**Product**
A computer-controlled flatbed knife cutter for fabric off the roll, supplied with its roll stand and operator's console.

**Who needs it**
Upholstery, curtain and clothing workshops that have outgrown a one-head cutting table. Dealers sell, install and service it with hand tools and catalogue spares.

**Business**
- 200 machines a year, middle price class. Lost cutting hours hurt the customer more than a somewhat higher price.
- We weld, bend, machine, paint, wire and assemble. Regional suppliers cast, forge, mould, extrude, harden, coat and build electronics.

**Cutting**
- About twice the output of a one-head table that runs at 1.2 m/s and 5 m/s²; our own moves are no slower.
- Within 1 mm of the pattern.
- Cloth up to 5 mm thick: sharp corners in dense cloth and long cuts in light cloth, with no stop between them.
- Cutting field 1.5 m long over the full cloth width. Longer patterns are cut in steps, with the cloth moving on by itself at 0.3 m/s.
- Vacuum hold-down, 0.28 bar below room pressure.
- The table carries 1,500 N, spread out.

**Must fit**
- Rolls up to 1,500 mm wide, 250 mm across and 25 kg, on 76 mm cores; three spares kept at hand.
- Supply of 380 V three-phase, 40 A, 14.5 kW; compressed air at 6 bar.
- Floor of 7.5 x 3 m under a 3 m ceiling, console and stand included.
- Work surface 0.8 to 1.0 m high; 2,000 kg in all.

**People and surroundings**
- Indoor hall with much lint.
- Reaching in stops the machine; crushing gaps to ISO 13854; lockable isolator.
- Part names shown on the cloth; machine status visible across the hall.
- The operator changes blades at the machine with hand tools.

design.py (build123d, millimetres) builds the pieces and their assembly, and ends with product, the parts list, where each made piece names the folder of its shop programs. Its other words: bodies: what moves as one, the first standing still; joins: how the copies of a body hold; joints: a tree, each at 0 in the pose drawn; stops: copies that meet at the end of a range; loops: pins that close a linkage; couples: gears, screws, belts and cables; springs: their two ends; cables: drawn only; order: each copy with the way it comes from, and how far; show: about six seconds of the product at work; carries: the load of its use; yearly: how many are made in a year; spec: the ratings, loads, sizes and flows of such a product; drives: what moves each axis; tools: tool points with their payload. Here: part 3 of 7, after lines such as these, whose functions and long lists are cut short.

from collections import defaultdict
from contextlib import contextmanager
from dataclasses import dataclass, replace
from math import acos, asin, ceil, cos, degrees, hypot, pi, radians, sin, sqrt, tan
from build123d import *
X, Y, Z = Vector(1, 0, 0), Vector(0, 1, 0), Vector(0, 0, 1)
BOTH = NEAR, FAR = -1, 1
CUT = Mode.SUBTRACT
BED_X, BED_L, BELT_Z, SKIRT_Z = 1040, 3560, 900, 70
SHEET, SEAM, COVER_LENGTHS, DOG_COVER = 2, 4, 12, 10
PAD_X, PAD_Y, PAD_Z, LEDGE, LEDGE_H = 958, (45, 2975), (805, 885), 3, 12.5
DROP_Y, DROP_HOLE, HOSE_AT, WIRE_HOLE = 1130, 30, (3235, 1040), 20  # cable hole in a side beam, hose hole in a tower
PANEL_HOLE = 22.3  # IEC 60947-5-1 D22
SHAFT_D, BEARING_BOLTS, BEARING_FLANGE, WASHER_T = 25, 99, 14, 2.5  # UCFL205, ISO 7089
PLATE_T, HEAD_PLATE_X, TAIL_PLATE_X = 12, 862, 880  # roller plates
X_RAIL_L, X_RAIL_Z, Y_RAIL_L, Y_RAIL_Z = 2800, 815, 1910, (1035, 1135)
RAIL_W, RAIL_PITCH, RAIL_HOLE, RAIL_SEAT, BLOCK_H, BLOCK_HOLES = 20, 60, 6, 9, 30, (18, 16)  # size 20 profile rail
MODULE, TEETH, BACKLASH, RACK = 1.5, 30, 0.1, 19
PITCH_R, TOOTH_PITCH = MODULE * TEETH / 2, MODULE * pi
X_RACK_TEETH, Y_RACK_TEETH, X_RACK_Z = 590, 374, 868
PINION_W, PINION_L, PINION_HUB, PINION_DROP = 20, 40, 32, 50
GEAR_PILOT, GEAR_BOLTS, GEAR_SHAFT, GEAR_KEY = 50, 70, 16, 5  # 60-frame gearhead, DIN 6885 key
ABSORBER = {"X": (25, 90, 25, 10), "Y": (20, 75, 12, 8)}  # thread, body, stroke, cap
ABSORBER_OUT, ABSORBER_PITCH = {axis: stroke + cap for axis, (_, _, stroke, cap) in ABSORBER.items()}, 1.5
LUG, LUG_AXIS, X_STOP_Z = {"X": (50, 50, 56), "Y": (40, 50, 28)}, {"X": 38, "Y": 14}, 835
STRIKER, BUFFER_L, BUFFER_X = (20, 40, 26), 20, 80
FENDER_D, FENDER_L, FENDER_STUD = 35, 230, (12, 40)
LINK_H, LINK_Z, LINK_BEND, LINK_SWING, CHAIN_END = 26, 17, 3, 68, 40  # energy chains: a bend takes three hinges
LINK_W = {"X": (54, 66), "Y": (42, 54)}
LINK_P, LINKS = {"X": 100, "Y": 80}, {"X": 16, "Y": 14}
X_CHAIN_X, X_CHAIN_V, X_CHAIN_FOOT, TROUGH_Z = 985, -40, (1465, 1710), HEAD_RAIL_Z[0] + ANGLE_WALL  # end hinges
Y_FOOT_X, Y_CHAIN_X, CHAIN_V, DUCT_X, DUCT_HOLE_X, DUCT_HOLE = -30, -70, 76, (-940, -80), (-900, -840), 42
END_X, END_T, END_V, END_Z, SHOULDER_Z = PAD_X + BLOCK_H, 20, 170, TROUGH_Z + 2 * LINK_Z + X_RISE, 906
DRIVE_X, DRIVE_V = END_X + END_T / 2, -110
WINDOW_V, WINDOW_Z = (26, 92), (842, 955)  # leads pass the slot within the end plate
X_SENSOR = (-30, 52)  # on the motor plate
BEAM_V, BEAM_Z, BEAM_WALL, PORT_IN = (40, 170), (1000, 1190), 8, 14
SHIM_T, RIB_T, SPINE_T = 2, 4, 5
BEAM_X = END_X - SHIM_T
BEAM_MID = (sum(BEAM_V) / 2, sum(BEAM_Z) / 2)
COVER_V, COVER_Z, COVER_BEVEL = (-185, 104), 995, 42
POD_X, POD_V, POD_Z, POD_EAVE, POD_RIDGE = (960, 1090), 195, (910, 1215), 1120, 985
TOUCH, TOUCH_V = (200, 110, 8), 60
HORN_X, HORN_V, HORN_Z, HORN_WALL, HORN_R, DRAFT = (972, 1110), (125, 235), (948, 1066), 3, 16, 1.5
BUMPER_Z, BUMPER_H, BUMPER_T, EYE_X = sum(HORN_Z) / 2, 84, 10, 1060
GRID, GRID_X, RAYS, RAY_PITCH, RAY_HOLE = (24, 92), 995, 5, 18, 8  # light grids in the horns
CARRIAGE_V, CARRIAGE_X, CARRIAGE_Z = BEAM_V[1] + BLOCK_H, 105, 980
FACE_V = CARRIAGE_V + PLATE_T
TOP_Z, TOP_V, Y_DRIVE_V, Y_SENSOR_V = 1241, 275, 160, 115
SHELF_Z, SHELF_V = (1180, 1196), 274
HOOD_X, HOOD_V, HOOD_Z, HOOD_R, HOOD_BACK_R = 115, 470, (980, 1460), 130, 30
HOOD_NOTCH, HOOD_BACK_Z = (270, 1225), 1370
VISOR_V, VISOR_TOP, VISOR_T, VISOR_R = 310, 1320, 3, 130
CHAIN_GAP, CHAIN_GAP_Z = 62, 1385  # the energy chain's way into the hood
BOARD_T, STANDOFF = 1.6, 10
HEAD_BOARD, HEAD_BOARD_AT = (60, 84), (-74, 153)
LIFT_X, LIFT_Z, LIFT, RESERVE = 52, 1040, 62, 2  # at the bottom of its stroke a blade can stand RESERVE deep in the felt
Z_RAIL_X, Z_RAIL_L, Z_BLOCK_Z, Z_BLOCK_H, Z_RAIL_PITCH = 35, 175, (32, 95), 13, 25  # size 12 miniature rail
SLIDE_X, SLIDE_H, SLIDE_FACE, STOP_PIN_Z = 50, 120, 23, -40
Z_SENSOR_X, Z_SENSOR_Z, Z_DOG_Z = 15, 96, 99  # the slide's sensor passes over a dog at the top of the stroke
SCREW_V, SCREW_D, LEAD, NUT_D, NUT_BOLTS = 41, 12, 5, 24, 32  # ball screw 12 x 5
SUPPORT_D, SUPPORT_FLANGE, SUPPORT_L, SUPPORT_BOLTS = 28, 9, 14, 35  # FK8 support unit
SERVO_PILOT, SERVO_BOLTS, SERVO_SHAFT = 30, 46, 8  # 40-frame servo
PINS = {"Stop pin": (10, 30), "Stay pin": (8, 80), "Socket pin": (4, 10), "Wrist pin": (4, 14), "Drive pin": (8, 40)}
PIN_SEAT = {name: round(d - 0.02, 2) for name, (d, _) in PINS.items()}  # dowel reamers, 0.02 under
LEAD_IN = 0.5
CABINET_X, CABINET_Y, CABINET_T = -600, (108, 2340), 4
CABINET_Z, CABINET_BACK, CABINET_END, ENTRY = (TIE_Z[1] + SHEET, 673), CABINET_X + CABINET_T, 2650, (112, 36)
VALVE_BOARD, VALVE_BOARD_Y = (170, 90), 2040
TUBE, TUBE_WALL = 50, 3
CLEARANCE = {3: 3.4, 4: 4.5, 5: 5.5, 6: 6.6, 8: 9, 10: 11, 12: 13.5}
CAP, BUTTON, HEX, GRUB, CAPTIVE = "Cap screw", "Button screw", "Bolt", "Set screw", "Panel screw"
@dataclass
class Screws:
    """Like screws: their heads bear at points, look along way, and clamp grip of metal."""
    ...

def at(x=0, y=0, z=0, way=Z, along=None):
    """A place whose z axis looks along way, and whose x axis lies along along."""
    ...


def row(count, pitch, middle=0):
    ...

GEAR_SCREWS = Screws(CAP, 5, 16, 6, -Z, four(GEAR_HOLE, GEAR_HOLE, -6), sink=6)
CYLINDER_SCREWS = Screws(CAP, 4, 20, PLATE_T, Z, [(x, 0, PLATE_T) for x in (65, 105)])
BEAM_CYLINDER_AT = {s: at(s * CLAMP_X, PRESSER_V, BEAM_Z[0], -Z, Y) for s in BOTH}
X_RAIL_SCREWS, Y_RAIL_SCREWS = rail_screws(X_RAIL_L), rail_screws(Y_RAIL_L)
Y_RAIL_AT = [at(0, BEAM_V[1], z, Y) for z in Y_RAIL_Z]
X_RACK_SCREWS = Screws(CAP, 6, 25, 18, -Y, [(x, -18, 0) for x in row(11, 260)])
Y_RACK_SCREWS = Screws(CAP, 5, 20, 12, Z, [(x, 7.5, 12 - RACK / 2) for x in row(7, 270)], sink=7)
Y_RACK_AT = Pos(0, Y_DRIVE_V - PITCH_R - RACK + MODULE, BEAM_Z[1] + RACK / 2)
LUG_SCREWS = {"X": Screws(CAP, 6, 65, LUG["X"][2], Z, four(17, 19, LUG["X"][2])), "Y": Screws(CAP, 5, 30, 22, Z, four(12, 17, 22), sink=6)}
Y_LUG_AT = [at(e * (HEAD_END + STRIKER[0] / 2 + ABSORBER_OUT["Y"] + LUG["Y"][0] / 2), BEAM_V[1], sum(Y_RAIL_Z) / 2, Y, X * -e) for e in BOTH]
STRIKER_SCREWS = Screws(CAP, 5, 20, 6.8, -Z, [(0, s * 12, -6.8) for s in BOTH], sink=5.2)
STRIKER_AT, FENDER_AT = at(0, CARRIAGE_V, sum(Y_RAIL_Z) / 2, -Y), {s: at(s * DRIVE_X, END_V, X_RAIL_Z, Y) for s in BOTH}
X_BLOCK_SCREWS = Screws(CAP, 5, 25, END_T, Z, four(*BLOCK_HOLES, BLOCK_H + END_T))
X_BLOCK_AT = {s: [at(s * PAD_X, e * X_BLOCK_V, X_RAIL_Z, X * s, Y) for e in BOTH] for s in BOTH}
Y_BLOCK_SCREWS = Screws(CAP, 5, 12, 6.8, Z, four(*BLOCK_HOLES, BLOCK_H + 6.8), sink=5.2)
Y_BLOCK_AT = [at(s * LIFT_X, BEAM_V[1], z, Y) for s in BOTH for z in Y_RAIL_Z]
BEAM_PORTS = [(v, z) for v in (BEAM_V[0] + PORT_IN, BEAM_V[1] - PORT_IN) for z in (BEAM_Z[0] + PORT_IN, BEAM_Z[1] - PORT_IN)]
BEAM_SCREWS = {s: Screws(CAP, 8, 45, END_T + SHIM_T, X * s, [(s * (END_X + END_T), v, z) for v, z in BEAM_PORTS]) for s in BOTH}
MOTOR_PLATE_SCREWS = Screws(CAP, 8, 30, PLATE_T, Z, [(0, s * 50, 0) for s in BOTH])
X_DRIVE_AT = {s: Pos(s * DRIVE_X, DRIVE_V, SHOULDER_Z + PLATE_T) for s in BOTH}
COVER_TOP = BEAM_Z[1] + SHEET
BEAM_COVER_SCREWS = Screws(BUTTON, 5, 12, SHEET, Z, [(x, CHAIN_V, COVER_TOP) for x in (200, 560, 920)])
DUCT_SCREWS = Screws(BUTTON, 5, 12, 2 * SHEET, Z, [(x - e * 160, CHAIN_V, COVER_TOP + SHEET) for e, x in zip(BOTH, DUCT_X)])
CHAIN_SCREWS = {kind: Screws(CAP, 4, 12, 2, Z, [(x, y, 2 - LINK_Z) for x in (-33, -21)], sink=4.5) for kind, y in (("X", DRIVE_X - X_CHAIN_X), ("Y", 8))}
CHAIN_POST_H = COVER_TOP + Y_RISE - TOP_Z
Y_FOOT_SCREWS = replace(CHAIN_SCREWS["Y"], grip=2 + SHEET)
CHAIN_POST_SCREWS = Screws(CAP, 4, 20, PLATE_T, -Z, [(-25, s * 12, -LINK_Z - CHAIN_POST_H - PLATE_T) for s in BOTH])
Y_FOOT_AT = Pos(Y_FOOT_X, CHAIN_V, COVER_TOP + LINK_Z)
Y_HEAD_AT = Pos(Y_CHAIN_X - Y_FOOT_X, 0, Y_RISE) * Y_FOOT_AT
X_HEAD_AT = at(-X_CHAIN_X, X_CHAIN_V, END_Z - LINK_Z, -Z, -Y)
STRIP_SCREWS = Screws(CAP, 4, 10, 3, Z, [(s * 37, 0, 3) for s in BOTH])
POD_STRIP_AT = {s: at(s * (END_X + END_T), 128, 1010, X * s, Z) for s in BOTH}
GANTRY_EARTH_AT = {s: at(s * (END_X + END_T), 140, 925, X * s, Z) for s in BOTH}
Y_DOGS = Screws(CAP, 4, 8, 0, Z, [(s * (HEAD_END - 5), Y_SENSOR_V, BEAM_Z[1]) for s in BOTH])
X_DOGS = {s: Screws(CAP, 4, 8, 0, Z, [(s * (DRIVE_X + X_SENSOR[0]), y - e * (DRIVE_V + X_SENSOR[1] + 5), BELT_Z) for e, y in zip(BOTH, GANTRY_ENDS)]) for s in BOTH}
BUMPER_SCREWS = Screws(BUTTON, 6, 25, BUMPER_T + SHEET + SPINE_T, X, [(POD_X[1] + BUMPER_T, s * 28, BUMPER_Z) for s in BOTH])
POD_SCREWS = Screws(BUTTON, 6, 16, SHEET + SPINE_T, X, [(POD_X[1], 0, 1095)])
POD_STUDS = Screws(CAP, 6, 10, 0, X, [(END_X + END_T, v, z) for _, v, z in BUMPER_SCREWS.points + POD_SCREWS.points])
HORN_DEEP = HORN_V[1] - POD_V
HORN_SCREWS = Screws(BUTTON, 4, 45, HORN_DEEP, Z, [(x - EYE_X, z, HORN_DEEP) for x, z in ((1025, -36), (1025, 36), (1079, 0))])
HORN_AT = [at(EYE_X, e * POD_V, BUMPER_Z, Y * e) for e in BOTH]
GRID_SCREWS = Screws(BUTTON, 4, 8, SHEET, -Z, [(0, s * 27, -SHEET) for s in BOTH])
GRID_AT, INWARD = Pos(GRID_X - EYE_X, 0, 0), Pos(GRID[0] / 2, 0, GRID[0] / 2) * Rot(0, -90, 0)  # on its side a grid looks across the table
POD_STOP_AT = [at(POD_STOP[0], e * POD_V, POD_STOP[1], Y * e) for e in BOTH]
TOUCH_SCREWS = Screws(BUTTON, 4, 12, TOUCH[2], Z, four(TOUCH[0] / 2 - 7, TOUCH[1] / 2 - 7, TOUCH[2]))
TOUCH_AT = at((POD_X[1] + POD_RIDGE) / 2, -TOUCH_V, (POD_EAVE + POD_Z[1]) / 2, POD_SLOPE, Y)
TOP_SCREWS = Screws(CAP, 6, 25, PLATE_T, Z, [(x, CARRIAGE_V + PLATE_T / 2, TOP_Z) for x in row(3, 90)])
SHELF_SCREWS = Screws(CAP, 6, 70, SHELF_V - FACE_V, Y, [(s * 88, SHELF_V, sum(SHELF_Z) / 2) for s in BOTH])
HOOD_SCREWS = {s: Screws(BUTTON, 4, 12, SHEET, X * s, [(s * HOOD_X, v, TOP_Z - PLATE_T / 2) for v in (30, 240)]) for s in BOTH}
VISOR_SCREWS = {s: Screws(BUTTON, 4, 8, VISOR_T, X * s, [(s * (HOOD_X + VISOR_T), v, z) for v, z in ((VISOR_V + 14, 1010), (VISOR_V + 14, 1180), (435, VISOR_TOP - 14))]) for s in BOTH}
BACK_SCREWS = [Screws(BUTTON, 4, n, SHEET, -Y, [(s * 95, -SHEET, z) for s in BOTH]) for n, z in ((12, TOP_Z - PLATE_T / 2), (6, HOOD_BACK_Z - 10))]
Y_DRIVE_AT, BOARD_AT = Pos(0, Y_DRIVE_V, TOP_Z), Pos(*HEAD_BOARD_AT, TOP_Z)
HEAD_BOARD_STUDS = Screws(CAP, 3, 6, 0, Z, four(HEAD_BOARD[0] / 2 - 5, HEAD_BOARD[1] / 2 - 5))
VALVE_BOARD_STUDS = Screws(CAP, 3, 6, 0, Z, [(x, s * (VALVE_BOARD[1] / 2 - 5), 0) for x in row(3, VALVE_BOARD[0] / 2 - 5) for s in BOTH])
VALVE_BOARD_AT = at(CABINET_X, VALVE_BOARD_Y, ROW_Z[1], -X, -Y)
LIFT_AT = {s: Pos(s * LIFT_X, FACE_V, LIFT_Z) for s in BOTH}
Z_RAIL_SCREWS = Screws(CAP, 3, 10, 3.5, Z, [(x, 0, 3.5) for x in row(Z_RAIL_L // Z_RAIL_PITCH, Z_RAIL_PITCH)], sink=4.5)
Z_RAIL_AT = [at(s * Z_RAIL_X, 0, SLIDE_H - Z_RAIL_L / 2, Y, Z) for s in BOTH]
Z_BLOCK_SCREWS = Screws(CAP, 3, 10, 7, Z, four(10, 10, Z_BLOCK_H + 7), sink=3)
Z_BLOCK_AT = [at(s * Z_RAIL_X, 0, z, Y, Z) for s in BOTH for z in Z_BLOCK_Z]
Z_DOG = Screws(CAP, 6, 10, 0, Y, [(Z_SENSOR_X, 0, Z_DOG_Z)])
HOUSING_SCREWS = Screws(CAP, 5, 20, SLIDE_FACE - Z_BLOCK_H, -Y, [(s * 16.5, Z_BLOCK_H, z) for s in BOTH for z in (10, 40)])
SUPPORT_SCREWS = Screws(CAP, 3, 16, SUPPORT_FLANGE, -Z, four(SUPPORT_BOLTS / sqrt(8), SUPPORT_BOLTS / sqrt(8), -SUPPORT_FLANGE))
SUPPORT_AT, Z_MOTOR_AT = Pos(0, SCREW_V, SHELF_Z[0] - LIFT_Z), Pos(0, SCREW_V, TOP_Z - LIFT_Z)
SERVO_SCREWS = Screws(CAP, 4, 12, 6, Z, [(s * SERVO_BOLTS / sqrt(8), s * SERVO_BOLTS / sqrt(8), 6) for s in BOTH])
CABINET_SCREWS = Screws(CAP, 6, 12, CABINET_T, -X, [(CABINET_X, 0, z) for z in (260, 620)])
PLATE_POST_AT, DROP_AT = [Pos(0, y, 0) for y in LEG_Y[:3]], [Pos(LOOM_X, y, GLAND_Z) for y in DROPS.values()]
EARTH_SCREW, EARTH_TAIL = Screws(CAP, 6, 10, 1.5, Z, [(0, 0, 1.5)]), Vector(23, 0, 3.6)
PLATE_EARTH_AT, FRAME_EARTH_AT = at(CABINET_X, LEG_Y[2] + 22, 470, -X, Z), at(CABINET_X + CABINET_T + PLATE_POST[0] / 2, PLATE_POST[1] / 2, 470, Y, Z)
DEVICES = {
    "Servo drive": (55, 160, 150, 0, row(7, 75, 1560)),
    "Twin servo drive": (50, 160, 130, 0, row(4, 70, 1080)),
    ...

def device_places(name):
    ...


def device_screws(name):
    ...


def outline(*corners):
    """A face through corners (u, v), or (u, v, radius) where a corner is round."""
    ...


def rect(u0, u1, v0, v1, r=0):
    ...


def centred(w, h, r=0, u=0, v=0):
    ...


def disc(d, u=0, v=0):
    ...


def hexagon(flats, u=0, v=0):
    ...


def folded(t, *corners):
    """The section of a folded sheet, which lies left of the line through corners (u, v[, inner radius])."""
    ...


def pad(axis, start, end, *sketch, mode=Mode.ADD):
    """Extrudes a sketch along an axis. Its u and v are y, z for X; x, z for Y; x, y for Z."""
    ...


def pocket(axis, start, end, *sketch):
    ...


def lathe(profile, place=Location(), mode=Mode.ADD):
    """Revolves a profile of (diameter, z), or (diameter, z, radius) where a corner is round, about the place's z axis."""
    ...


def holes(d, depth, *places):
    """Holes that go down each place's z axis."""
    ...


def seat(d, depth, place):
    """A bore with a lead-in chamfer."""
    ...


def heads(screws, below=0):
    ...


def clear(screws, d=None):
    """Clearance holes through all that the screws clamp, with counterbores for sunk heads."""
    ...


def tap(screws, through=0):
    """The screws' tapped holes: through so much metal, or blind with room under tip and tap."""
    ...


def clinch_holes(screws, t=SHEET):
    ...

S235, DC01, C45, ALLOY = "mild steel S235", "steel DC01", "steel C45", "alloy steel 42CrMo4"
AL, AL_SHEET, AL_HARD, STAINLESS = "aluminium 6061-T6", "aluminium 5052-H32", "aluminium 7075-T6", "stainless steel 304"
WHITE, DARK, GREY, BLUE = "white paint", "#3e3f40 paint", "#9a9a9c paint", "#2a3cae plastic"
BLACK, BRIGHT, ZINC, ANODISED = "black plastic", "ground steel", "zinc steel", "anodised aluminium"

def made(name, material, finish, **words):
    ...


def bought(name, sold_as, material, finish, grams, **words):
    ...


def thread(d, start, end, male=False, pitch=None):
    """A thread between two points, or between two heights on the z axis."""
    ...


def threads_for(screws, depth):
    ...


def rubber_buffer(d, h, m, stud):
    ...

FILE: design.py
@bought("Earth lug", "crimp ring terminal M6, 10 mm2, on a toothed washer", "copper", ZINC, 3)
def make_earth_lug():
    with BuildPart() as lug:
        pad(Z, 0, EARTH_SCREW.grip, disc(12))
        pad(Z, 0, EARTH_SCREW.grip, rect(0, 12, -3, 3))
        pad(X, 9, EARTH_TAIL.X, disc(6.6, 0, EARTH_TAIL.Z))
        clear(EARTH_SCREW)
    return lug.part


@bought("Bar plug", "ribbed end plug for tube 25 x 3", "LDPE", BLACK, 3)
def make_bar_plug():
    stem = SHAFT_D - 2 * TUBE_WALL + 0.04
    with BuildPart() as plug:
        lathe([(0, -2), (14, -2), (14, -12), (stem - 1, -12), (stem, -11), (stem, 0), (SHAFT_D, 0), (SHAFT_D - 3, 4), (0, 4)])
    return plug.part


def ring_nut(d, bore):
    with BuildPart() as nut:
        pad(Z, -SHEET - 6, -SHEET, hexagon(d))
        pocket(Z, -SHEET - 6, -SHEET, disc(bore))
    return nut.part


@bought("Gland nut", "lock nut M32 x 1.5", "PA6", BLACK, 6, threads=[thread(32, -SHEET, -SHEET - 6, pitch=1.5)])
def make_gland_nut():
    return ring_nut(41, 32)


BUTTON_THREAD = [thread(22, 0, -12, male=True, pitch=1.5)]


def panel_control(head):
    """A 22 mm control with its contacts in one round body."""
    lathe([(0, -47), (21, -47), (21, -12), (22, -12), (22, 0), *head])


@bought("Stop button", "emergency stop button 22 mm, 40 mm head, twist release, 2 NC, one-piece", "PA6", "#c8281c plastic", 60, threads=BUTTON_THREAD)
def make_stop_button():
    with BuildPart() as button:
        panel_control([(29.5, 0), (29.5, 11), (24, 11), (24, 20), (40, 24), (40, 33), (28, 39), (0, 39)])
    return button.part


@bought("Push button", "push button 22 mm, flush, 1 NO, one-piece", "PA6", BLACK, 35, threads=BUTTON_THREAD)
def make_push_button():
    with BuildPart() as button:
        panel_control([(29.5, 0), (29.5, 10), (23, 10), (23, 12), (0, 12)])
    return button.part


@bought("Button nut", "panel nut M22 x 1.5", "PA6", BLACK, 3, threads=[thread(22, -SHEET, -SHEET - 6, pitch=1.5)])
def make_button_nut():
    return ring_nut(27, 22)


# ---------------------------------------------------------------- electrics


@made("Electrical plate", "galvanised steel DX51D", ZINC)
def make_electrical_plate():
    back, foot, top = CABINET_BACK, CABINET_Z[0], CABINET_Z[1] - 1
    with BuildPart() as plate:
        pad(Y, *CABINET_Y, folded(CABINET_T, (back - 30, foot), (back, foot), (back, top), (back - 30, top)))
        holes(CLEARANCE[6] + 1, CABINET_T, *heads(CABINET_SCREWS.at(*PLATE_POST_AT)))  # oversize, for the welded posts
        clinch_holes(EARTH_SCREW.at(PLATE_EARTH_AT), CABINET_T)
        tap(VALVE_BOARD_STUDS.at(VALVE_BOARD_AT), CABINET_T)
        for name in DEVICES:
            tap(device_screws(name).at(*device_places(name)), CABINET_T)
    return plate.part


@bought("Servo drive", "AC servo drive 230 V 750 W, 4 A, 12 A peak, with braking resistor, quick stop input and safe torque off", "ABS", BLACK, 1100)
@bought("Twin servo drive", "two-axis AC servo drive 230 V 2 x 100 W, 3.3 A peak, brake output, safe torque off", "ABS", BLACK, 1000)
@bought("Tool driver", "two-channel brushless driver 230 V to 2 x 48 V 5 A, 12 A peak", "ABS", BLACK, 800)
@bought("Unwinder inverter", "inverter 380 V 0.4 kW", "ABS", "grey plastic", 1000)
@bought("Blower inverter", "inverter 380 V 7.5 kW, 17 A, with safe torque off", "ABS", "grey plastic", 3600)
@bought("Mains filter", "mains filter 3 x 380 V 50 A", "steel", ZINC, 1200)
@bought("Breaker bank", "circuit breakers (fuses) C25 x 3, C20 x 3, C6 x 3 on their rail", "PA6", "white plastic", 1100)
@bought("Contactor", "contactor 3 x 25 A, coil 24 V", "PA6", "grey plastic", 380)
@bought("Safety relay", "safety relay 24 V for stop buttons and light grids, instant and delayed 6 A contacts, manual reset", "PA6", "yellow plastic", 350)
@bought("Distribution block", "covered distribution block, 3 phases, neutral and earth, 80 A", "PA6", "grey plastic", 250)
@bought("Dump valve", "3/2 safety exhaust air valve 24 V 3 W, vents without current", "aluminium", "aluminium", 350)
@bought("Power supply", "power supply 230 V to 24 V 480 W, 20 A", "aluminium", "aluminium", 1500)
@bought("Motion controller", "motion controller, 16 axes, EtherCAT and Ethernet, 24 V 12 W", "steel", "#30507a paint", 1200)
@bought("Air valve block", "block of two 5/2 air valves 24 V 3 W with regulator", "aluminium", "aluminium", 600)
def make_device(name):
    w, h, depth = DEVICES[name][:3]
    with BuildPart() as device:
        pad(Z, 0, 3, centred(min(w, 40), h + 30, 3))
        pad(Z, 0, depth - 10, centred(w, h, 2))
        pad(Z, depth - 10, depth, *[centred(w - 8, 20, 0, 0, s * (h / 2 - 16)) for s in BOTH])  # keyed terminal plugs
        pocket(Z, depth - 12, depth - 10, *[centred(w - 12, 3, 0, 0, y) for y in row(3, 7)])
        clear(device_screws(name))
    return device.part


def circuit_board(size, studs):
    with BuildPart() as board:
        pad(Z, 0, BOARD_T, centred(*size))
        holes(3.2, BOARD_T, *heads(studs, -BOARD_T))
    return board.part

@made("Valve board", "FR4", "green plastic")
def make_valve_board():
    """Eight MOSFET outputs: six zone valves and two air valves."""
    return circuit_board(VALVE_BOARD, VALVE_BOARD_STUDS)


@made("Head board", "FR4", "green plastic")
def make_head_board():
    """Gathers a head's five sensors and its pointer into one cable, with a lamp for each."""
    return circuit_board(HEAD_BOARD, HEAD_BOARD_STUDS)


def standoff(m, flats, length, stud, depth):
    with BuildPart() as post:
        pad(Z, 0, length, hexagon(flats))
        pad(Z, -stud, 0, disc(m))
        holes(m, depth, at(z=length))
    return post.part


@bought("Board standoff", "hexagon standoff M3 x 10, male-female", "brass", "brass", 2, threads=[thread(3, 0, -6, male=True), thread(3, STANDOFF, STANDOFF - 7)])
def make_board_standoff():
    return standoff(3, 5.5, STANDOFF, 6, 7)


# ---------------------------------------------------------------- guides, racks and servos


def rail_section(w, h, waist, play=0):
    w, n = w / 2 + play, waist / 2 + play
    half = [(w, -play), (w, 0.45 * h), (n, 0.58 * h), (n, 0.68 * h), (w, 0.8 * h), (w, h + play)]
    return outline(*half, *[(-u, v) for u, v in half[::-1]])


RAIL_20, RAIL_12 = (RAIL_W, 17.5, 14.6), (12, 8, 10)
GUIDE_20, GUIDE_12 = "profile rail and carriage 20, standard, {} long, 17.8 kN", f"profile rail and carriage miniature 12, long, {Z_RAIL_L} long, 3.72 kN"


def profile_rail(size, length, screws, hole=None):
    with BuildPart() as rail:
        pad(X, -length / 2, length / 2, rail_section(*size))
        clear(screws, hole)
    return rail.part


def rail_block(size, w, z0, z1, steel, length, screws, depth):
    with BuildPart() as block:
        pad(Z, z0, z1, centred(steel, w))
        pad(Z, z0, z1 - 1, centred(length, w - 1))  # end caps and wipers
        pocket(X, -length, length, rail_section(*size, 0.1))
        tap(screws, depth)
    return block.part


@bought("X rail", GUIDE_20.format(X_RAIL_L), "bearing steel", BRIGHT, 6190)
def make_x_rail():
    return profile_rail(RAIL_20, X_RAIL_L, X_RAIL_SCREWS, RAIL_HOLE)


@bought("Y rail", GUIDE_20.format(Y_RAIL_L), "bearing steel", BRIGHT, 4220)
def make_y_rail():
    return profile_rail(RAIL_20, Y_RAIL_L, Y_RAIL_SCREWS, RAIL_HOLE)


@bought("X block", GUIDE_20.format(X_RAIL_L), "bearing steel", BRIGHT, 300, threads=threads_for(X_BLOCK_SCREWS, 6))
@bought("Y block", GUIDE_20.format(Y_RAIL_L), "bearing steel", BRIGHT, 300, threads=threads_for(X_BLOCK_SCREWS, 6))
def make_rail_block():
    return rail_block(RAIL_20, 44, 4.6, BLOCK_H, 50.5, 77.5, X_BLOCK_SCREWS, 6)


@bought("Z rail", GUIDE_12, "bearing steel", BRIGHT, 114)
def make_z_rail():
    return profile_rail(RAIL_12, Z_RAIL_L, Z_RAIL_SCREWS)


@bought("Z block", GUIDE_12, "bearing steel", BRIGHT, 54, threads=threads_for(Z_BLOCK_SCREWS, 3.5))
def make_z_block():
    return rail_block(RAIL_12, 27, 3, Z_BLOCK_H, 32.4, 45.4, Z_BLOCK_SCREWS, 3.5)


def rack_blank(teeth):
    """A rack along x with its back on y = 0 and a tooth gap at x = 0."""
    slope, root, end = tan(radians(20)), RACK - 2.25 * MODULE, teeth * TOOTH_PITCH / 2
    tip, foot = TOOTH_PITCH / 4 - MODULE * slope, TOOTH_PITCH / 4 + 1.25 * MODULE * slope
    flanks = [(x + u, v) for x in row(teeth, TOOTH_PITCH) for u, v in ((-foot, root), (-tip, RACK), (tip, RACK), (foot, root))]
    pad(Z, -RACK / 2, RACK / 2, outline((-end, 0), (-end, root), *flanks, (end, root), (end, 0)))


@bought("X rack", "gear rack module 1.5, 19 x 19, 590 teeth, tapped M6 from behind", C45, "black steel", 7100, threads=threads_for(X_RACK_SCREWS, 10))
def make_x_rack():
    with BuildPart() as rack:
        rack_blank(X_RACK_TEETH)
        tap(X_RACK_SCREWS, 10)
    return rack.part


@bought("Y rack", "gear rack module 1.5, 19 x 19, 374 teeth, counterbored for M5", C45, "black steel", 4520)
def make_y_rack():
    with BuildPart() as rack:
        rack_blank(Y_RACK_TEETH)
        clear(Y_RACK_SCREWS)
    return rack.part


TIP_D, PINION_SCREW_Z = 2 * (PITCH_R + MODULE), 29
PINION = [(GEAR_SHAFT + 1, 0), (TIP_D, 0), (TIP_D, PINION_W), (PINION_HUB, PINION_W), (PINION_HUB, PINION_L - 1), (PINION_HUB - 2, PINION_L), (GEAR_SHAFT + 1, PINION_L), (GEAR_SHAFT, PINION_L - LEAD_IN), (GEAR_SHAFT, LEAD_IN)]
KEYWAY_TOP = GEAR_SHAFT / 2 + 2.3  # DIN 6885


@made("Pinion", ALLOY, "blackened steel")
def make_pinion():
    base, root = PITCH_R * cos(radians(20)), PITCH_R - 1.25 * MODULE

    def flank(r, side):
        pressure = acos(base / max(r, base))
        half = (TOOTH_PITCH / 2 + BACKLASH) / (2 * PITCH_R) + tan(pressure) - pressure - tan(radians(20)) + radians(20)
        return r * cos(half), side * r * sin(half)

    radii = [root, base, base + 0.4, PITCH_R - 0.4, PITCH_R + 0.3, PITCH_R + 1, PITCH_R + 1.8]
    gap = outline(*[flank(r, -1) for r in radii], *[flank(r, 1) for r in radii[::-1]])
    with BuildPart() as pinion:
        lathe(PINION)
        pocket(Z, 0, PINION_W, *[gap.rotate(Axis.Z, (k + 0.5) * 360 / TEETH) for k in range(TEETH)])
        pocket(Z, 0, PINION_L, rect(0, KEYWAY_TOP, -GEAR_KEY / 2, GEAR_KEY / 2))
        holes(4, 7, at(PINION_HUB / 2, 0, PINION_SCREW_Z, X))
    return pinion.part


X_SERVO = "AC servo motor 230 V 750 W 2.4 N m, 17-bit encoder, with planetary gearbox 4:1"
Y_SERVO = "AC servo motor 230 V 400 W 1.27 N m, 17-bit encoder, with planetary gearbox 4:1"
FEED_SERVO = "AC servo motor 230 V 400 W 1.27 N m, 17-bit encoder, with planetary gearbox 40:1"
GEARHEAD_L = 80


@bought("X gearhead", X_SERVO, "steel", "aluminium", 1300, threads=threads_for(GEAR_SCREWS, 12))
@bought("Y gearhead", Y_SERVO, "steel", "aluminium", 1100, threads=threads_for(GEAR_SCREWS, 12))
@bought("Feed gearhead", FEED_SERVO, "steel", "aluminium", 1400, threads=threads_for(GEAR_SCREWS, 12))
def make_gearhead():
    with BuildPart() as case:
        pad(Z, 0, 16, centred(62, 62, 5))
        lathe([(0, -5), (GEAR_PILOT - 1, -5), (GEAR_PILOT - 0.04, -4.5), (GEAR_PILOT - 0.04, 0), (60, 0), (60, 60), (0, 60)])
        pad(Z, 58, GEARHEAD_L, centred(62, 62, 5))
        pocket(Z, -5, 30, disc(20.1))
        tap(GEAR_SCREWS, 12)
    return case.part


@bought("X output", X_SERVO, "steel", BRIGHT, 200)
@bought("Y output", Y_SERVO, "steel", BRIGHT, 200)
@bought("Feed output", FEED_SERVO, "steel", BRIGHT, 200)
def make_gearhead_output():
    with BuildPart() as shaft:
        lathe([(0, -42), (GEAR_SHAFT - 1, -42), (GEAR_SHAFT - 0.02, -41.5), (GEAR_SHAFT - 0.02, -10), (20, -10), (20, 29.9), (0, 29.9)])
        pad(X, 5, GEAR_SHAFT / 2 + 2, centred(GEAR_KEY - 0.02, 25, 2.4, 0, -26.5))
    return shaft.part


def servo_case(size, length):
    with BuildPart() as case:
        pad(Z, GEARHEAD_L, GEARHEAD_L + length - 28, centred(size, size, 9))
        pad(Z, GEARHEAD_L + length - 28, GEARHEAD_L + length, centred(size - 6, size - 6, 14))  # encoder cap
        pad(Z, GEARHEAD_L + length - 52, GEARHEAD_L + length - 30, rect(-14, 14, 0, size / 2 + 12, 2))  # keyed socket
    return case.part


@bought("X motor", X_SERVO, "steel", "black paint", 2700)
def make_x_motor():
    return servo_case(80, 125)


@bought("Y motor", Y_SERVO, "steel", "black paint", 1300)
@bought("Feed motor", FEED_SERVO, "steel", "black paint", 1300)
def make_y_motor():
    return servo_case(60, 105)


def stop_lug(axis):
    length, width, height = LUG[axis]
    with BuildPart() as lug:
        pad(Z, 0, height, centred(length, width))
        holes(ABSORBER[axis][0], length, at(length / 2, 0, LUG_AXIS[axis], X))
        clear(LUG_SCREWS[axis])
    return lug.part


@made("Stop lug", S235, "blackened steel")
def make_stop_lug():
    return stop_lug("X")


@made("Head stop lug", AL, ANODISED)
def make_head_stop_lug():
    """Low enough for the carriage to run over it."""
    return stop_lug("Y")


@made("Striker", S235, "blackened steel")
def make_striker():
    with BuildPart() as block:
        pad(Z, 0, STRIKER[2], centred(*STRIKER[:2]))
        tap(STRIKER_SCREWS)
    return block.part


ABSORBER_THREAD = {axis: [thread(d, 0, -body, male=True, pitch=ABSORBER_PITCH)] for axis, (d, body, _, _) in ABSORBER.items()}


@bought("X absorber", "hydraulic shock absorber M25 x 1.5, stroke 25, 120 J", "steel", "black steel", 280, threads=ABSORBER_THREAD["X"])
@bought("Gantry absorber", "hydraulic shock absorber M25 x 1.5, stroke 25, 120 J, with 24 V stroke switch", "steel", "black steel", 300, threads=ABSORBER_THREAD["X"])
@bought("Y absorber", "hydraulic shock absorber M20 x 1.5, stroke 12, 40 J", "steel", "black steel", 140, threads=ABSORBER_THREAD["Y"])
def make_absorber(axis):
    """z = 0 is the body's front."""
    d, body, stroke, cap = ABSORBER[axis]
    with BuildPart() as absorber:
        lathe([(0, -body), (d - 2, -body), (d, 1 - body), (d, 0), (8, 0), (8, stroke), (d - 5, stroke), (d - 5, stroke + cap - 1), (d - 7, stroke + cap), (0, stroke + cap)])
    return absorber.part


@bought("X absorber nut", "lock nut M25 x 1.5", "steel", "black steel", 14, threads=[thread(ABSORBER["X"][0], -SHEET, -SHEET - 6, pitch=ABSORBER_PITCH)])
@bought("Y absorber nut", "lock nut M20 x 1.5", "steel", "black steel", 9, threads=[thread(ABSORBER["Y"][0], -SHEET, -SHEET - 6, pitch=ABSORBER_PITCH)])
def make_absorber_nut(axis):
    return ring_nut(1.2 * ABSORBER[axis][0], ABSORBER[axis][0])


FENDER_TAPS = (24, 32)  # depths for the stud and for the absorber
FENDER = [
    (12, 0), (FENDER_D - 2, 0), (FENDER_D, 1), (FENDER_D, FENDER_L - 1), (FENDER_D - 2, FENDER_L), (25, FENDER_L), (25, FENDER_L - FENDER_TAPS[1]), (23.5, FENDER_L - FENDER_TAPS[1]),
    (23.5, FENDER_L - 40), (0, FENDER_L - 40), (0, 32), (10.2, 32), (10.2, FENDER_TAPS[0]), (12, FENDER_TAPS[0])]


@made("Fender", AL, ANODISED)
def make_fender():
    """Runs under the slot, and holds an absorber out toward the other gantry"""
    with BuildPart() as fender:
        lathe(FENDER)
        holes(8.5, FENDER_D, at(FENDER_D / 2, 0, 60, X))  # for a tommy bar
    return fender.part


@bought("Buffer", "rubber stop buffer 20 x 20, stud M6 x 18", "rubber NR", "black rubber", 16, threads=[thread(6, 0, -18, male=True)])
def make_buffer():
    with BuildPart() as buffer:
        rubber_buffer(20, BUFFER_L, 6, 18)
    return buffer.part


SENSOR_L, SENSOR_GAP = 45, 1
X_SENSOR_Z = BELT_Z + X_DOGS[FAR].m + SENSOR_GAP - SHOULDER_Z - PLATE_T  # over the head of its dog
Z_SENSOR_AT, Z_SENSOR_FACE = [at(Z_SENSOR_X, v, Z_SENSOR_Z, Y) for v in (Z_DOG.m + SENSOR_GAP, SLIDE_FACE)]


@bought("Proximity sensor", "all-metal inductive proximity sensor M8 x 1, range 2 mm, 24 V PNP", "stainless steel", "chrome", 15, threads=[thread(8, 0, SENSOR_L - 4, male=True, pitch=1)])
def make_proximity_sensor():
    with BuildPart() as sensor:
        lathe([(0, 0), (8, 0), (8, SENSOR_L - 4), (6.5, SENSOR_L - 4), (6.5, SENSOR_L), (0, SENSOR_L)])
    return sensor.part


# ---------------------------------------------------------------- gantry


@made("End plate", AL, ANODISED)
def make_end_plate():
    """Reaches down through the slot to the X blocks and the chain; the pinion turns in its notch"""
    top, floor, foot, tab = BEAM_Z[1] - 1, X_RACK_Z - 10, X_RAIL_Z - 30, (X_CHAIN_V + 12, X_CHAIN_V + CHAIN_END + 2)
    with BuildPart() as plate:
        pad(X, END_X, END_X + END_T, outline(
            (-END_V, foot, 5), (tab[0], foot, 12), (tab[0], END_Z, 2), (tab[1], END_Z, 2), (tab[1], foot, 12),
            (END_V, foot, 15), (END_V, top, 5), (BEAM_V[0], top, 5), (-40, 1115, 10), (-40, SHOULDER_Z, 9),
            (DRIVE_V + 30, SHOULDER_Z), (DRIVE_V + 30, floor, 9), (DRIVE_V - 30, floor, 9), (DRIVE_V - 30, SHOULDER_Z), (-END_V, SHOULDER_Z)))
        pocket(X, END_X, END_X + END_T, disc(70, *BEAM_MID))  # cable way into the beam
        pocket(X, END_X, END_X + END_T, rect(*WINDOW_V, *WINDOW_Z, 9))
        tap(Screws(GRUB, FENDER_STUD[0], FENDER_STUD[1] // 2, 0, Z, [(0, 0, 0)]).at(FENDER_AT[FAR]))
        clear(X_BLOCK_SCREWS.at(*X_BLOCK_AT[FAR]))
        clear(BEAM_SCREWS[FAR])
        tap(MOTOR_PLATE_SCREWS.at(X_DRIVE_AT[FAR]))
        tap(POD_STUDS, END_T)
        tap(STRIP_SCREWS.at(POD_STRIP_AT[FAR]), END_T)
        tap(EARTH_SCREW.at(GANTRY_EARTH_AT[FAR]), END_T)
        tap(CHAIN_SCREWS["X"].at(Pos(2 * DRIVE_X, 0, 0) * X_HEAD_AT))
    return plate.part


@made("Motor plate", AL, ANODISED)
def make_motor_plate():
    with BuildPart() as plate:
        pad(Z, -PLATE_T, 0, centred(82, 122, 6))
        seat(GEAR_PILOT, PLATE_T, at())
        clear(GEAR_SCREWS)
        pocket(Z, -PLATE_T, 0, *[centred(12, 9, 4.5, x, y) for x, y, _ in MOTOR_PLATE_SCREWS.points])  # sets the mesh
        holes(8, PLATE_T, *[at(s * X_SENSOR[0], X_SENSOR[1]) for s in BOTH])
    return plate.part


THROUGH_COVER = (BEAM_COVER_SCREWS, DUCT_SCREWS, Y_FOOT_SCREWS.at(Y_FOOT_AT))


@made("Beam", "aluminium 6063-T6", ANODISED)
def make_beam():
    """The seats of rails and rack, and the lower rail's datum ledge, are milled over the whole length."""
    (v0, v1), (z0, z1), t, boss = BEAM_V, BEAM_Z, BEAM_WALL, PORT_IN + 9
    lower = [(v0 + t, z0 + boss, 2), (v0 + boss, z0 + boss, 8), (v0 + boss, z0 + t, 2), (v1 - boss, z0 + t, 2), (v1 - boss, z0 + boss, 8), (v1 - t, z0 + boss, 2)]
    with BuildPart() as beam:
        pad(X, -BEAM_X, BEAM_X, rect(v0, v1, z0, z1, 3))
        pad(X, -BEAM_X, BEAM_X, rect(v1, v1 + LEDGE, Y_RAIL_Z[0] - RAIL_W / 2 - t, Y_RAIL_Z[0] - RAIL_W / 2))
        pocket(X, -BEAM_X, BEAM_X, outline(*lower, *[(v, z0 + z1 - z, r) for v, z, r in lower[::-1]]))
        pocket(X, -BEAM_X, BEAM_X, *[disc(6.8, v, z) for v, z in BEAM_PORTS])  # screw ports
        holes(DUCT_HOLE + 6, boss, *[at(x, CHAIN_V, z1) for x in DUCT_HOLE_X])
        for side in BOTH:
            tap(BEAM_SCREWS[side], 28)
        for screws in (Y_RAIL_SCREWS.at(*Y_RAIL_AT), Y_RACK_SCREWS.at(Y_RACK_AT), LUG_SCREWS["Y"].at(*Y_LUG_AT), Y_DOGS, CYLINDER_SCREWS.at(*BEAM_CYLINDER_AT.values()), *THROUGH_COVER):
            tap(screws, t)
    return beam.part


@made("Beam shim", STAINLESS, "stainless steel")
def make_beam_shim():
    """Picked from 1 to 3 thick, to match the beam to the welded bed's rail spacing"""
    with BuildPart() as shim:
        pad(X, BEAM_X, END_X, rect(*BEAM_V, *BEAM_Z, 3))
        pocket(X, BEAM_X, END_X, disc(76, *BEAM_MID))
        clear(BEAM_SCREWS[FAR])
    return shim.part


@made("Cover rib", AL_SHEET, WHITE)
def make_cover_rib():
    """Props the beam cover against the beam's back when someone leans on it"""
    root, tip, top = BEAM_V[0] - 0.5, COVER_V[0] + COVER_BEVEL + 8, BEAM_Z[1]
    with BuildPart() as rib:
        pad(X, -RIB_T / 2, RIB_T / 2, outline((root, top - 90, 4), (root, top), (tip, top), (tip, top - 15, 4)))
    return rib.part


@made("Beam cover", AL_SHEET, WHITE)
def make_beam_cover():
    (back, front), top = COVER_V, COVER_TOP
    with BuildPart() as cover:
        pad(X, -POD_X[0] - 6, POD_X[0] + 6, folded(SHEET, (front, top), (back + COVER_BEVEL, top), (back, top - COVER_BEVEL), (back, COVER_Z), (back + 20, COVER_Z)))
        holes(DUCT_HOLE, SHEET, *[at(x, CHAIN_V, top) for x in DUCT_HOLE_X])
        for screws in THROUGH_COVER:
            clear(screws)
    return cover.part


def link_plates(kind, x0, x1, eye=None, pin=None):
    """An energy chain's side plates from x0 to x1, with outer lobes round an eye and inner lobes with a pin."""
    r, inner, outer = LINK_H / 2, LINK_W[kind][0] / 2, LINK_W[kind][1] / 2
    mid = (inner + outer) / 2

    def lobe(x):
        root, tip = (x0, x - r) if x < x0 else (x1, x + r)
        return outline((root, -r), (tip, -r, r), (tip, r, r), (root, r))

    for s in BOTH:
        pad(Y, s * inner, s * outer, rect(x0, x1, -r, r))
        if eye is not None:
            pad(Y, s * (mid + 0.2), s * outer, lobe(eye))
            pocket(Y, s * mid, s * outer, disc(8.3, eye))
        if pin is not None:
            pad(Y, s * inner, s * mid, lobe(pin))
            pad(Y, s * mid, s * outer, disc(8, pin))


LINK_ROOM, LINK_GAP = 21, LINK_H / 2 + 1


@bought("X chain link", "energy chain link, pitch 100, inside 54 x 21", "PA6", BLACK, 48)
@bought("Y chain link", "energy chain link, pitch 80, inside 42 x 21", "PA6", BLACK, 36)
def make_chain_link(kind):
    pitch, half = LINK_P[kind], LINK_W[kind][0] / 2
    with BuildPart() as link:
        link_plates(kind, LINK_GAP, pitch - LINK_GAP, eye=0, pin=pitch)
        pad(Y, -half, half, *[rect(pitch / 2 - 15, pitch / 2 + 15, s * LINK_ROOM / 2, s * LINK_H / 2) for s in BOTH])
    return link.part


def chain_end(kind, **hinge):
    half = LINK_W[kind][1] / 2
    with BuildPart() as end:
        link_plates(kind, -CHAIN_END, -LINK_GAP, **hinge)
        pad(Z, -LINK_Z, -LINK_ROOM / 2, rect(-CHAIN_END, -LINK_GAP, -half, half))
        clear(CHAIN_SCREWS[kind])
    return end.part


@bought("Chain foot", "energy chain end bracket with pins, inside 42", "PA6", BLACK, 20)
@bought("Wide chain foot", "energy chain end bracket with pins, inside 54", "PA6", BLACK, 23)
def make_chain_foot(kind):
    return chain_end(kind, pin=0)


@bought("Chain head", "energy chain end bracket with eyes, inside 42", "PA6", BLACK, 20)
@bought("Wide chain head", "energy chain end bracket with eyes, inside 54", "PA6", BLACK, 23)
def make_chain_head(kind):
    return chain_end(kind, eye=0)


@made("Chain post", AL, "aluminium")
def make_chain_post():
    with BuildPart() as post:
        pad(Z, -LINK_Z - CHAIN_POST_H, -LINK_Z, centred(30, 40, 0, -25))
        tap(CHAIN_SCREWS["Y"])
        tap(CHAIN_POST_SCREWS)
    return post.part


@bought("Cable duct", "cable trunking 54 x 30 with lid, 860 long", "PVC", BLACK, 385)
def make_cable_duct():
    w, h = LINK_W["Y"][1], LINK_Z + LINK_H / 2
    with BuildPart() as duct:
        pad(X, *DUCT_X, centred(w, h, 0, CHAIN_V, COVER_TOP + h / 2))
        pocket(X, *DUCT_X, centred(w - 2 * SHEET, h - 2 * SHEET, 0, CHAIN_V, COVER_TOP + h / 2))
        holes(12, SHEET, *heads(DUCT_SCREWS, SHEET - h))
        holes(DUCT_HOLE, SHEET, *[at(x, CHAIN_V, COVER_TOP + SHEET) for x in DUCT_HOLE_X])
        clear(DUCT_SCREWS)
    return duct.part


STRIP_H = 22


@bought("Terminal strip", "plug-in terminal strip, 32 poles, keyed, 250 V 8 A", "PA6", "grey plastic", 45)
def make_terminal_strip():
    with BuildPart() as strip:
        pad(Z, 0, 3, centred(84, 14, 3))
        pad(Z, 0, STRIP_H, centred(64, 30))
        pocket(Z, STRIP_H - 5, STRIP_H, *[centred(6, 7, 0, x, s * 7) for x in row(8, 7.5) for s in BOTH])
        clear(STRIP_SCREWS)
    return strip.part


POD_GAP = POD_X[1] - SHEET - SPINE_T - END_X - END_T


@bought("Pod standoff", "hexagon standoff M6 x 75, male-female", "steel", ZINC, 49, threads=[thread(6, 0, -10, male=True), thread(6, POD_GAP, POD_GAP - 12)])
def make_pod_standoff():
    return standoff(6, 10, POD_GAP, 10, 12)


@made("Pod shell", DC01, WHITE)
def make_pod_shell():
    with BuildPart() as shell:
        pad(Y, SHEET - POD_V, POD_V - SHEET, folded(SHEET, (POD_X[1] - 45, POD_Z[0]), (POD_X[1], HORN_Z[0] - 5), (POD_X[1], POD_EAVE), (POD_RIDGE, POD_Z[1]), (POD_X[0], POD_Z[1])))
        clear(BUMPER_SCREWS)
        clear(POD_SCREWS)
    return shell.part


@made("Pod spine", S235, WHITE)
def make_pod_spine():
    """Welded into the shell; spreads a knock over the three standoffs"""
    with BuildPart() as spine:
        pad(X, POD_X[1] - SHEET - SPINE_T, POD_X[1] - SHEET, rect(-120, 120, HORN_Z[0] + 4, POD_EAVE - 8, 30))
        clear(BUMPER_SCREWS)
        clear(POD_SCREWS)
    return spine.part


@made("Control pod shell", DC01, WHITE)
def make_control_pod_shell():
    with BuildPart() as shell:
        add(make_pod_shell())
        clinch_holes(TOUCH_SCREWS.at(TOUCH_AT), SHEET + 1)
        holes(24, SHEET + 1, TOUCH_AT * Pos(TOUCH_V, 0, 0))
    return shell.part


@made("Pod cheek", DC01, WHITE)
def make_pod_cheek():
    with BuildPart() as cheek:
        pad(Y, POD_V - SHEET, POD_V, outline((POD_X[0], POD_Z[0], 2), (POD_X[1] - 45, POD_Z[0]), (POD_X[1], HORN_Z[0] - 5, 4), (POD_X[1], POD_EAVE, 4), (POD_RIDGE, POD_Z[1], 4), (POD_X[0], POD_Z[1])))
        clinch_holes(HORN_SCREWS.at(HORN_AT[1]))
        clear(GRID_SCREWS.at(HORN_AT[1] * GRID_AT))
        holes(WIRE_HOLE, SHEET, HORN_AT[1])
    return cheek.part


@made("Button cheek", DC01, WHITE)
def make_button_cheek():
    """The front gantry carries stop buttons of its own, as it parks over those of the bed"""
    with BuildPart() as cheek:
        add(make_pod_cheek())
        holes(PANEL_HOLE, SHEET, POD_STOP_AT[1])
    return cheek.part


def horn_body(inset):
    """The horn's drafted outer form, or with an inset its room; z = 0 is the pod's cheek."""
    rim, half = HORN_V[0] - POD_V, (HORN_Z[1] - HORN_Z[0]) / 2
    with BuildPart() as body:
        with BuildSketch(Plane.XY.offset(rim)):
            with Locations((sum(HORN_X) / 2 - EYE_X, 0)):
                RectangleRounded(HORN_X[1] - HORN_X[0] - 2 * inset, 2 * (half - inset), HORN_R - inset)
        extrude(amount=HORN_DEEP - rim - inset, taper=DRAFT)
        fillet(body.edges().group_by(Axis.Z)[-1], 9 - inset)
    return body.part


def horn_relief():
    """The pod's corner, which the horn's rim follows."""
    with BuildPart() as corner:
        pad(Y, -100, 100, outline((-200, 0), (POD_X[1] - EYE_X + 0.5, 0), (POD_X[1] - EYE_X + 3.5, -80), (-200, -80)))
    return corner.part


def horn_shell():
    """The blue cap that wraps a pod's corner and covers one light grid, as it is moulded."""
    with BuildPart() as horn:
        add(horn_body(0))
        add(horn_body(HORN_WALL), mode=CUT)
        add(horn_relief(), mode=CUT)
        for x, y, _ in HORN_SCREWS.points:
            lathe([(0, 0), (8.4, 0), (9.2, HORN_DEEP - HORN_WALL - 1), (13.2, HORN_DEEP - HORN_WALL + 1), (0, HORN_DEEP - HORN_WALL + 1)], Pos(x, y, 0))
            lathe([(0, 0), (5.3, 0), (4.5, HORN_DEEP), (0, HORN_DEEP)], Pos(x, y, 0), CUT)
    return horn.part


def pierced_horn(grid):
    with BuildPart() as horn:
        add(horn_shell())
        holes(RAY_HOLE, HORN_DEEP, *[grid * at(0, y, GRID[0], -Z) for y in row(RAYS, RAY_PITCH)])
    return horn.part


@made("Sensor horn", "ABS", BLUE)
def make_sensor_horn():
    """On a gantry's head side: its rays run along the bed's edge to the other gantry."""
    return pierced_horn(GRID_AT)


@made("Cross horn", "ABS", BLUE)
def make_cross_horn():
    """On a gantry's outer side: its rays cross the table to the other pod."""
    return pierced_horn(GRID_AT * INWARD)


LIGHT_GRID = "safety light grid, sender and receiver, 5 rays at 18, range 4 m, 24 V"
GRID_THREADS = threads_for(GRID_SCREWS, 7) + threads_for(GRID_SCREWS.at(INWARD.inverse()), 7)


@bought("Grid sender", LIGHT_GRID, "aluminium", "black paint", 80, threads=GRID_THREADS)
@bought("Grid receiver", LIGHT_GRID, "aluminium", "black paint", 80, threads=GRID_THREADS)
def make_light_grid():
    with BuildPart() as grid:
        pad(Z, 0, GRID[0], centred(*GRID, 2))
        holes(6, 1, *[at(0, y, GRID[0]) for y in row(RAYS, RAY_PITCH)])  # lenses
        tap(GRID_SCREWS, 7)
        tap(GRID_SCREWS.at(INWARD.inverse()), 7)
    return grid.part


@bought("Light barrier", "diffuse photoelectric sensor M18 x 1, 24 V", "PBT", BLACK, 30, threads=[thread(18, 0, -24, male=True, pitch=1)])
def make_light_barrier():
    with BuildPart() as sensor:
        lathe([(0, -34), (15, -34), (15, -24), (18, -24), (18, 0), (23, 0), (22, 2), (0, 2)])
    return sensor.part


@bought("Barrier nut", "sensor nut M18 x 1", "PBT", BLACK, 2, threads=[thread(18, -SHEET, -SHEET - 6, pitch=1)])
def make_barrier_nut():
    return ring_nut(24, 18)


@made("Bumper strip", "ABS", BLUE)
def make_bumper_strip():
    with BuildPart() as strip:
        pad(X, POD_X[1], POD_X[1] + BUMPER_T, centred(2 * HORN_V[0] - 2, BUMPER_H, 2, 0, BUMPER_Z))
        clear(BUMPER_SCREWS)
    return strip.part


@bought("Touch panel", "touch panel 7 inch, 24 V 6 W, surface mount", "ABS", BLACK, 450)
def make_touch_panel():
    w, h, t = TOUCH
    with BuildPart() as panel:
        pad(Z, 0, t, centred(w, h, 6))
        pocket(Z, t - 1, t, centred(w - 34, h - 18, 2))
        clear(TOUCH_SCREWS)
    return panel.part


# ---------------------------------------------------------------- carriage and hood

LIFTS = list(LIFT_AT.values())
POINTER_V = FACE_V + SCREW_V


@made("Carriage plate", AL, ANODISED)
def make_carriage_plate():
    with BuildPart() as plate:
        pad(Y, CARRIAGE_V, FACE_V, rect(-CARRIAGE_X, CARRIAGE_X, CARRIAGE_Z, TOP_Z - PLATE_T, 3))
        clear(Y_BLOCK_SCREWS.at(*Y_BLOCK_AT))
        clear(STRIKER_SCREWS.at(STRIKER_AT))
        tap(Z_RAIL_SCREWS.at(*Z_RAIL_AT).at(*LIFTS), PLATE_T)
        tap(Z_DOG.at(*LIFTS), PLATE_T)
        tap(SHELF_SCREWS, PLATE_T)
        tap(TOP_SCREWS)
        holes(PIN_SEAT["Stop pin"], PLATE_T, *[lift * at(0, 0, STOP_PIN_Z, Y) for lift in LIFTS])
    return plate.part

@made("Top plate", AL, ANODISED)
def make_top_plate():
    """The energy chain's bend runs into its notch at the end of the travel."""
    x, end, v0, v1 = HOOD_X - SHEET, Y_CHAIN_X, CHAIN_V - CHAIN_GAP / 2, CHAIN_V + CHAIN_GAP / 2
    with BuildPart() as plate:
        pad(Z, TOP_Z - PLATE_T, TOP_Z, outline((-x, 0, 3), (x, 0, 3), (x, v0, 3), (end, v0, 9), (end, v1, 9), (x, v1, 3), (x, TOP_V, 3), (-x, TOP_V, 3)))
        seat(GEAR_PILOT, PLATE_T, Y_DRIVE_AT)
        clear(GEAR_SCREWS.at(Y_DRIVE_AT))
        for lift in LIFTS:
            seat(SERVO_PILOT, PLATE_T, lift * Z_MOTOR_AT)
            tap(SERVO_SCREWS.at(lift * Z_MOTOR_AT), PLATE_T)
        clear(TOP_SCREWS)
        tap(HEAD_BOARD_STUDS.at(BOARD_AT), PLATE_T)
        clear(CHAIN_POST_SCREWS.at(Y_HEAD_AT))
        holes(8, PLATE_T, at(0, Y_SENSOR_V, TOP_Z))
        pocket(Z, TOP_Z - PLATE_T, TOP_Z, rect(-26, 26, FACE_V + 1, POINTER_V + 10, 7))  # the pointer's lead
        for screws in (*HOOD_SCREWS.values(), BACK_SCREWS[0]):
            tap(screws)
    return plate.part


BUFFER_V = FACE_V + 18  # over the slide plate's top edge


@made("Bearing shelf", AL, ANODISED)
def make_bearing_shelf():
    t = SHELF_Z[1] - SHELF_Z[0]
    with BuildPart() as shelf:
        pad(Z, *SHELF_Z, rect(-100, 100, FACE_V, SHELF_V, 3))
        for lift in LIFTS:
            seat(SUPPORT_D, t, lift * SUPPORT_AT * at(way=-Z))
            tap(SUPPORT_SCREWS.at(lift * SUPPORT_AT))
        clear(SHELF_SCREWS)
        holes(12, t, at(0, POINTER_V, SHELF_Z[1]))
        holes(6, t, *[at(s * BUFFER_X, BUFFER_V, SHELF_Z[1]) for s in BOTH])
    return shelf.part


@bought("Pointer", "red laser pointer module M12 x 1, 24 V 1 mW", "brass", "black paint", 25, threads=[thread(12, 0, 40, male=True, pitch=1)])
def make_pointer():
    with BuildPart() as pointer:
        lathe([(0, 2), (6, 2), (6, 0), (12, 0), (12, 40), (0, 40)])
    return pointer.part


@made("Hood wrap", AL_SHEET, WHITE)
def make_hood_wrap():
    with BuildPart() as wrap:
        pad(X, SHEET - HOOD_X, HOOD_X - SHEET, folded(SHEET, (HOOD_V, VISOR_TOP + 1), (HOOD_V, HOOD_Z[1], HOOD_R - SHEET), (0, HOOD_Z[1], HOOD_BACK_R - SHEET), (0, HOOD_BACK_Z - 22)))
        clinch_holes(BACK_SCREWS[1])
    return wrap.part


@made("Hood cheek", AL_SHEET, WHITE)
def make_hood_cheek():
    (z0, z1), (notch_v, notch_z), lap = HOOD_Z, HOOD_NOTCH, 28
    with BuildPart() as cheek:
        pad(X, HOOD_X - SHEET, HOOD_X, outline(
            (0, notch_z, 2), (notch_v, notch_z, 30), (notch_v, z0, 4), (VISOR_V + lap, z0, 4), (VISOR_V + lap, VISOR_TOP - lap, VISOR_R - lap),
            (HOOD_V - 14, VISOR_TOP - lap), (HOOD_V - 14, VISOR_TOP + 1), (HOOD_V, VISOR_TOP + 1), (HOOD_V, z1, HOOD_R), (0, z1, HOOD_BACK_R)))
        clear(HOOD_SCREWS[FAR])
        clinch_holes(VISOR_SCREWS[FAR])
    return cheek.part


@made("Chain cheek", AL_SHEET, WHITE)
def make_chain_cheek():
    with BuildPart() as cheek:
        add(make_hood_cheek())
        pocket(X, HOOD_X - SHEET, HOOD_X, rect(CHAIN_V - CHAIN_GAP / 2, CHAIN_V + CHAIN_GAP / 2, BEAM_Z[1], CHAIN_GAP_Z, 5))
    return cheek.part


@made("Hood back", AL_SHEET, GREY)
def make_hood_back():
    with BuildPart() as back:
        pad(Y, -SHEET, 0, rect(7 - HOOD_X, HOOD_X - 7, HOOD_NOTCH[1], HOOD_BACK_Z, 4))
        pocket(Y, -SHEET, 0, *[centred(3, 70, 1.5, x, 1298) for x in row(9, 20)])
        for screws in BACK_SCREWS:
            clear(screws)
    return back.part


@made("Visor", "acrylic", "#1b1e2c plastic")
def make_visor():
    x, v = HOOD_X + VISOR_T, HOOD_V + VISOR_T
    with BuildPart() as visor:
        pad(Z, HOOD_Z[0], VISOR_TOP, folded(VISOR_T, (x, VISOR_V), (x, v, 12), (-x, v, 12), (-x, VISOR_V)))
        fillet(visor.edges().filter_by(Axis.X).group_by(Axis.Z)[-1].group_by(Axis.Y)[0], VISOR_R)
        for screws in VISOR_SCREWS.values():
            clear(screws)
    return visor.part


# ---------------------------------------------------------------- lift and steering module


@made("Slide plate", AL, ANODISED)
def make_slide_plate():
    pin = PINS["Stop pin"][0]
    with BuildPart() as plate:
        pad(Y, Z_BLOCK_H, SLIDE_FACE, rect(-SLIDE_X, SLIDE_X, 0, SLIDE_H, 3))
        pocket(Y, Z_BLOCK_H, SLIDE_FACE, centred(pin + 2, 2 * (STOP_PIN_Z + LIFT) + pin + 0.4, pin / 2 + 1))  # the lower hard stop
        clear(Z_BLOCK_SCREWS.at(*Z_BLOCK_AT))
        clear(HOUSING_SCREWS)
        holes(8, SLIDE_FACE - Z_BLOCK_H, Z_SENSOR_FACE)
    return plate.part
